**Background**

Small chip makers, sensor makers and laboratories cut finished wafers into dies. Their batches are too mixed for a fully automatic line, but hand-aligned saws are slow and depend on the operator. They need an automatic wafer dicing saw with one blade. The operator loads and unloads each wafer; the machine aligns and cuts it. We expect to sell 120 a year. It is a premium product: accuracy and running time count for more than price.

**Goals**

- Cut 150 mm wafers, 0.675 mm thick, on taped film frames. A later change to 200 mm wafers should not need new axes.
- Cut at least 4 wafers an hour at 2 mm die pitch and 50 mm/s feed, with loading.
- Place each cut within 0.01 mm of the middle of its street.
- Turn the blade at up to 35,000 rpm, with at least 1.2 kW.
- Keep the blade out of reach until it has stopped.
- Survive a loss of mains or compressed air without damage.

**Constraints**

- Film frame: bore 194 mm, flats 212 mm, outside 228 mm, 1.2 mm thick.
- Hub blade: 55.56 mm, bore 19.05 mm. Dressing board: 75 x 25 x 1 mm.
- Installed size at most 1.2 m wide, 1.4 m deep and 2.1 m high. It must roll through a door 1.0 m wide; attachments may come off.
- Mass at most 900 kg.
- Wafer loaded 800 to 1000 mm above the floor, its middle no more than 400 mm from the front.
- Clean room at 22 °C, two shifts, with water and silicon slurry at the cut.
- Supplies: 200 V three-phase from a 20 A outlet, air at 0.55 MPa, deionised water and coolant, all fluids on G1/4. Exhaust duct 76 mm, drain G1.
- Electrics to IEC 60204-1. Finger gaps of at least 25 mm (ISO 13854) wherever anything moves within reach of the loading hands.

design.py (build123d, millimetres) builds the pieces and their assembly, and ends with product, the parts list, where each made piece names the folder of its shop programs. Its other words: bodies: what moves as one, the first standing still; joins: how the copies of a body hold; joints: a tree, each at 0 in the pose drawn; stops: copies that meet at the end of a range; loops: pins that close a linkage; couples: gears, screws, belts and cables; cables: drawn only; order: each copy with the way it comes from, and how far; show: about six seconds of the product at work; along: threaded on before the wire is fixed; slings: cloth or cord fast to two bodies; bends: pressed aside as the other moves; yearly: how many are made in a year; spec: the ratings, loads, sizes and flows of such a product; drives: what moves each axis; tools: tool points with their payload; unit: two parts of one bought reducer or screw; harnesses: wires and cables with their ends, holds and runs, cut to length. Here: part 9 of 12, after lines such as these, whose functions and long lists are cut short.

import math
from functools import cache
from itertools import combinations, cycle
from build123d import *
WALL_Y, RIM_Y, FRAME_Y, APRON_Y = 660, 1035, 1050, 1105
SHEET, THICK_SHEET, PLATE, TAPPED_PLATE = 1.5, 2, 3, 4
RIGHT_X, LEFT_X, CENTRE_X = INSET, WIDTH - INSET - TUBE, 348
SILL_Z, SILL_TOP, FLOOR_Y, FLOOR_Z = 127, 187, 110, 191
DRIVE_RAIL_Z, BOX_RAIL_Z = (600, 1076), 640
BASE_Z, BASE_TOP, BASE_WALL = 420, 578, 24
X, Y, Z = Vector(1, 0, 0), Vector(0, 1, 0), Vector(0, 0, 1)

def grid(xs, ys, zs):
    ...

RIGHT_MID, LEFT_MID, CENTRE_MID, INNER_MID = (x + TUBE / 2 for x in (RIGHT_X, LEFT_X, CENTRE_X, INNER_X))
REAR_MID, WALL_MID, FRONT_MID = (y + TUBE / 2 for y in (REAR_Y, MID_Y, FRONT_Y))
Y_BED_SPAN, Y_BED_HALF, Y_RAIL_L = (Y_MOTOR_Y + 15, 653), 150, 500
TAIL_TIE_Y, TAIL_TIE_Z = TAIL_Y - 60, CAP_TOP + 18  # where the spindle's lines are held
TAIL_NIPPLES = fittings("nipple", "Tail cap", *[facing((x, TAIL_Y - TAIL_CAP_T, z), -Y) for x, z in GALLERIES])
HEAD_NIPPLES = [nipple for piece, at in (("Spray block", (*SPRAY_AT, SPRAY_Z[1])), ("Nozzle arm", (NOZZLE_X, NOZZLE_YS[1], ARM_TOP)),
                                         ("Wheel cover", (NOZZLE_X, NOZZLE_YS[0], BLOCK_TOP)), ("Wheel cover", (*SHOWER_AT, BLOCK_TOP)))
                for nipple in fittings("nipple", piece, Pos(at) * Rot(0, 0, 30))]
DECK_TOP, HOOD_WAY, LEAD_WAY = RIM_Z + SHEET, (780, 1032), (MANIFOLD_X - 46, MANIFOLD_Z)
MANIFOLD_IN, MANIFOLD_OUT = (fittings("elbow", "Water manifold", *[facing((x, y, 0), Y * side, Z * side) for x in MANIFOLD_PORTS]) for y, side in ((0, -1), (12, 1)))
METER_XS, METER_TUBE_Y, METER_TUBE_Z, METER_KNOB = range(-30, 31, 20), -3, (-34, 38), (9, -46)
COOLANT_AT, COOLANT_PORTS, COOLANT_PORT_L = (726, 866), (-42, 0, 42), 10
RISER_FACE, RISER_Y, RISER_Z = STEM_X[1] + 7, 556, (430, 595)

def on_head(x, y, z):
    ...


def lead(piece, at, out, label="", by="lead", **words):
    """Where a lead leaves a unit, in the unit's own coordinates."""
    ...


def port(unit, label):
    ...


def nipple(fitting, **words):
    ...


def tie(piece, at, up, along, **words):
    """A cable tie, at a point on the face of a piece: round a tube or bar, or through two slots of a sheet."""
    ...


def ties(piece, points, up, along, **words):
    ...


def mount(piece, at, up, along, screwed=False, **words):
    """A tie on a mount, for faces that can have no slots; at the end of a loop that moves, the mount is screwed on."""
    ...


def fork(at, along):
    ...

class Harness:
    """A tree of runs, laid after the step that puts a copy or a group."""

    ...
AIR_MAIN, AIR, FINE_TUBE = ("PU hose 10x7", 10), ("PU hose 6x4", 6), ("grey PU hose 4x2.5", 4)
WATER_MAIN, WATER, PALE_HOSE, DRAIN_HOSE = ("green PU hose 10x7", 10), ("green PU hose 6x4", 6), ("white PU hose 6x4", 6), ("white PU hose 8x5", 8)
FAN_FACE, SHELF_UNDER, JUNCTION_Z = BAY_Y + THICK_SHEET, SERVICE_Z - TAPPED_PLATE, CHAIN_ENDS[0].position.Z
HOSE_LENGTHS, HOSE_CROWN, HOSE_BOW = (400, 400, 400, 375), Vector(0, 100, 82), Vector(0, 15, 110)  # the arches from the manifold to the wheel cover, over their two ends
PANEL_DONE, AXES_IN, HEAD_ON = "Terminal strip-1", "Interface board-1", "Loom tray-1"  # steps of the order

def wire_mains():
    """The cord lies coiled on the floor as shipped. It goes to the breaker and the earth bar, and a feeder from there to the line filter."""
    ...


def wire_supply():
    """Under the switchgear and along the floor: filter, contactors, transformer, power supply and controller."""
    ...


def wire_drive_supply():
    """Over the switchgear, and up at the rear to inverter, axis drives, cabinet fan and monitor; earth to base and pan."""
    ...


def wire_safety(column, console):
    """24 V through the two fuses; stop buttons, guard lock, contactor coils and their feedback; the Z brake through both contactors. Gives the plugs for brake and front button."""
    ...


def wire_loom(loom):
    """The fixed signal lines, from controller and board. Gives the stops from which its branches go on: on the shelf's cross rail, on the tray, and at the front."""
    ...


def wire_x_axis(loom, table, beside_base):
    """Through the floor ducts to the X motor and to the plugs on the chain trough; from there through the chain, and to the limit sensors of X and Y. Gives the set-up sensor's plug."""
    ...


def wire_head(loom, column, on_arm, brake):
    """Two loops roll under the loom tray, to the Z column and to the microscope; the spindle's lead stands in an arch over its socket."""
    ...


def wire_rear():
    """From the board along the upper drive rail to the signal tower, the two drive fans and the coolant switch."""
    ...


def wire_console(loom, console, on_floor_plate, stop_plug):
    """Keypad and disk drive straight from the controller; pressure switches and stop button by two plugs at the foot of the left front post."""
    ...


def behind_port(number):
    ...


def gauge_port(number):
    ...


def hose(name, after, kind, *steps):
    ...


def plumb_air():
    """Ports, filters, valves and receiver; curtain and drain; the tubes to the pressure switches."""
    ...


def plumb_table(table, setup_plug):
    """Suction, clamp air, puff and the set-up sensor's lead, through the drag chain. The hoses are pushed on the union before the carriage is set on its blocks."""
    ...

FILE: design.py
def plumb_spindle():
    """Bearing air and coolant stand in an arch beside the spindle's lead."""
    h, back = Harness("Spindle hoses", "Tail bracket-1"), Y_BED_SPAN[0] - THICK_SHEET
    coolant_in, air, coolant_out = map(nipple, TAIL_NIPPLES)
    meter_in, meter_out = (lead("Coolant meter", (0, v, -COOLANT_PORT_L), -Z, label, "fitting") for v, label in zip(COOLANT_PORTS[::2], ("in", "out")))
    across, fixed, moving = tie("Connector tray", (600, back, 835), -Y, X), tie("Connector tray", (426, back, 846), -Y, Z), tie("Tail bracket", on_head(-8, TAIL_TIE_Y, TAIL_TIE_Z), -Y, Z)
    h.run(meter_out, (690, 90, 895), across, (465, 111, 816), fixed)
    h.run(port("Air receiver", "out"), (385, 510, 620), *[mount("Main base", (374, y, BASE_TOP), Z, Y) for y in (420, 220)], (390, 125, 680), fixed)
    h.run(fixed, 590, (440, 135, 1080), (505, 270, 1150), moving, cover="ties")
    drain = behind_port(5)
    h.run(drain, (795, 80, 150), tie("Left rear post", (LEFT_X, REAR_MID - 5, 400), -X, Z), (800, 52, 465), tie("Left rear post", (LEFT_X, REAR_MID - 5, 560), -X, Z), (735, 56, 690), tie("Fan plate", (716, FAN_FACE, 755), Y, Z), across)
    for start, kind, end in ((meter_out, WATER, coolant_in), (port("Air receiver", "out"), AIR, air), (drain, WATER, coolant_out)):
        h.run(moving, end)
        h.cable(kind, start, end)
    hose("Coolant supply", "@fans", WATER, behind_port(4), (798, 70, 200), tie("Left rear post", (LEFT_X, REAR_MID + 8, 394), -X, Z), (800, 56, 465), tie("Left rear post", (LEFT_X, REAR_MID + 8, 548), -X, Z), (800, 85, 690), (800, 92, 800), meter_in)


def plumb_water():
    """Port, valve, flow meters, manifold and wheel cover; the curtain, and the tube to the pressure switch. No joint lies over anything that is live."""
    hose("Water inlet", "@ports", WATER_MAIN, behind_port(3), port("Water valve", "in"))
    h, meters = Harness("Cutting water", "@console"), Harness("Meter hoses", "@console")
    floor, rising = ties("Floor plate", grid(792, (230, 380, 530), FLOOR_Z), Z, Y), ties("Riser plate", grid(797, WALL_Y, (RISER_Z[0] + 15, RISER_Z[1] - 25)), -Y, Z)
    post = tie("Left mid post", (LEFT_X, WALL_MID, 700), -X, Z)
    h.run(*floor, (800, 615, 260), *rising, post)
    inlet, curtain, gauge = lead("Flow meters", (0, -26, -46), -Y, "in", "fitting", after="@hood"), nipple("Pipe elbow-2"), gauge_port(4)
    h.run(post, mount("Left mid post", (LEFT_X, WALL_MID - 3.5, 900), -X, Z), (800, 625, 975), (HOOD_WAY[0] + 6, WALL_Y, HOOD_WAY[1] - 12), (790, 850, 1060), inlet)
    h.run(post, (775, 648, 835), mount("Pan back", (690, WALL_Y - SHEET, 850), -Y, X), (510, 640, 862), curtain)
    h.run(floor[-1], (806, 655, 240), tie("Left mid post", (LEFT_MID, WALL_Y, 380), Y, Z), (LEFT_MID, 725, 570), *ties("Box rail", grid(LEFT_MID, (800, 920), BOX_RAIL_Z), -Z, Y), (800, 990, 640), (775, 1030, 700), gauge)
    for label, kind, end in (("out", WATER_MAIN, inlet), ("curtain", WATER, curtain), ("gauge", FINE_TUBE, gauge)):
        h.run(port("Water valve", label), (785, 85, 190), floor[0])
        h.cable(kind, port("Water valve", label), end)

    in_hood, on_wall = fork((800, 800, 1060), Y), mount("Chamber wall", (715, WALL_Y, 1030), -Y, X)
    meters.run(in_hood, (HOOD_WAY[0], WALL_Y, HOOD_WAY[1] + 6), on_wall, cover="ties")
    for k, (x, behind, before, length, on_cover) in enumerate(zip(METER_XS, MANIFOLD_IN, MANIFOLD_OUT, HOSE_LENGTHS, HEAD_NIPPLES[::-1]), 1):
        outlet, start, end = lead("Flow meters", (x, -26, 46), -Y, str(k), "fitting", after="@hood"), nipple(before), nipple(on_cover)
        meters.run(outlet, in_hood)
        meters.run(on_wall, nipple(behind))
        meters.cable(WATER, outlet, nipple(behind))
        hose(f"Wheel cover hose {k}", "Splash wall-1", WATER if k < len(HEAD_NIPPLES) else PALE_HOSE, start, length, start.at + HOSE_CROWN, end.at + HOSE_BOW + X * (start.at.X - end.at.X) / 3, end)


SIGNAL_LOOM, TABLE_LINES, COLUMN_LOOM, CONSOLE_LOOM = Harness("Signal loom", AXES_IN), Harness("Table lines", AXES_IN), Harness("Z column", HEAD_ON), Harness("Console", "@console")
wire_mains()
wire_supply()
wire_drive_supply()
BRAKE_PLUG, STOP_PLUG = wire_safety(COLUMN_LOOM, CONSOLE_LOOM)
BESIDE_BASE, ON_ARM, AT_FRONT = wire_loom(SIGNAL_LOOM)
SETUP_PLUG = wire_x_axis(SIGNAL_LOOM, TABLE_LINES, BESIDE_BASE)
wire_head(SIGNAL_LOOM, COLUMN_LOOM, ON_ARM, BRAKE_PLUG)
wire_rear()
wire_console(SIGNAL_LOOM, CONSOLE_LOOM, AT_FRONT, STOP_PLUG)
plumb_air()
plumb_table(TABLE_LINES, SETUP_PLUG)
plumb_spindle()
plumb_water()
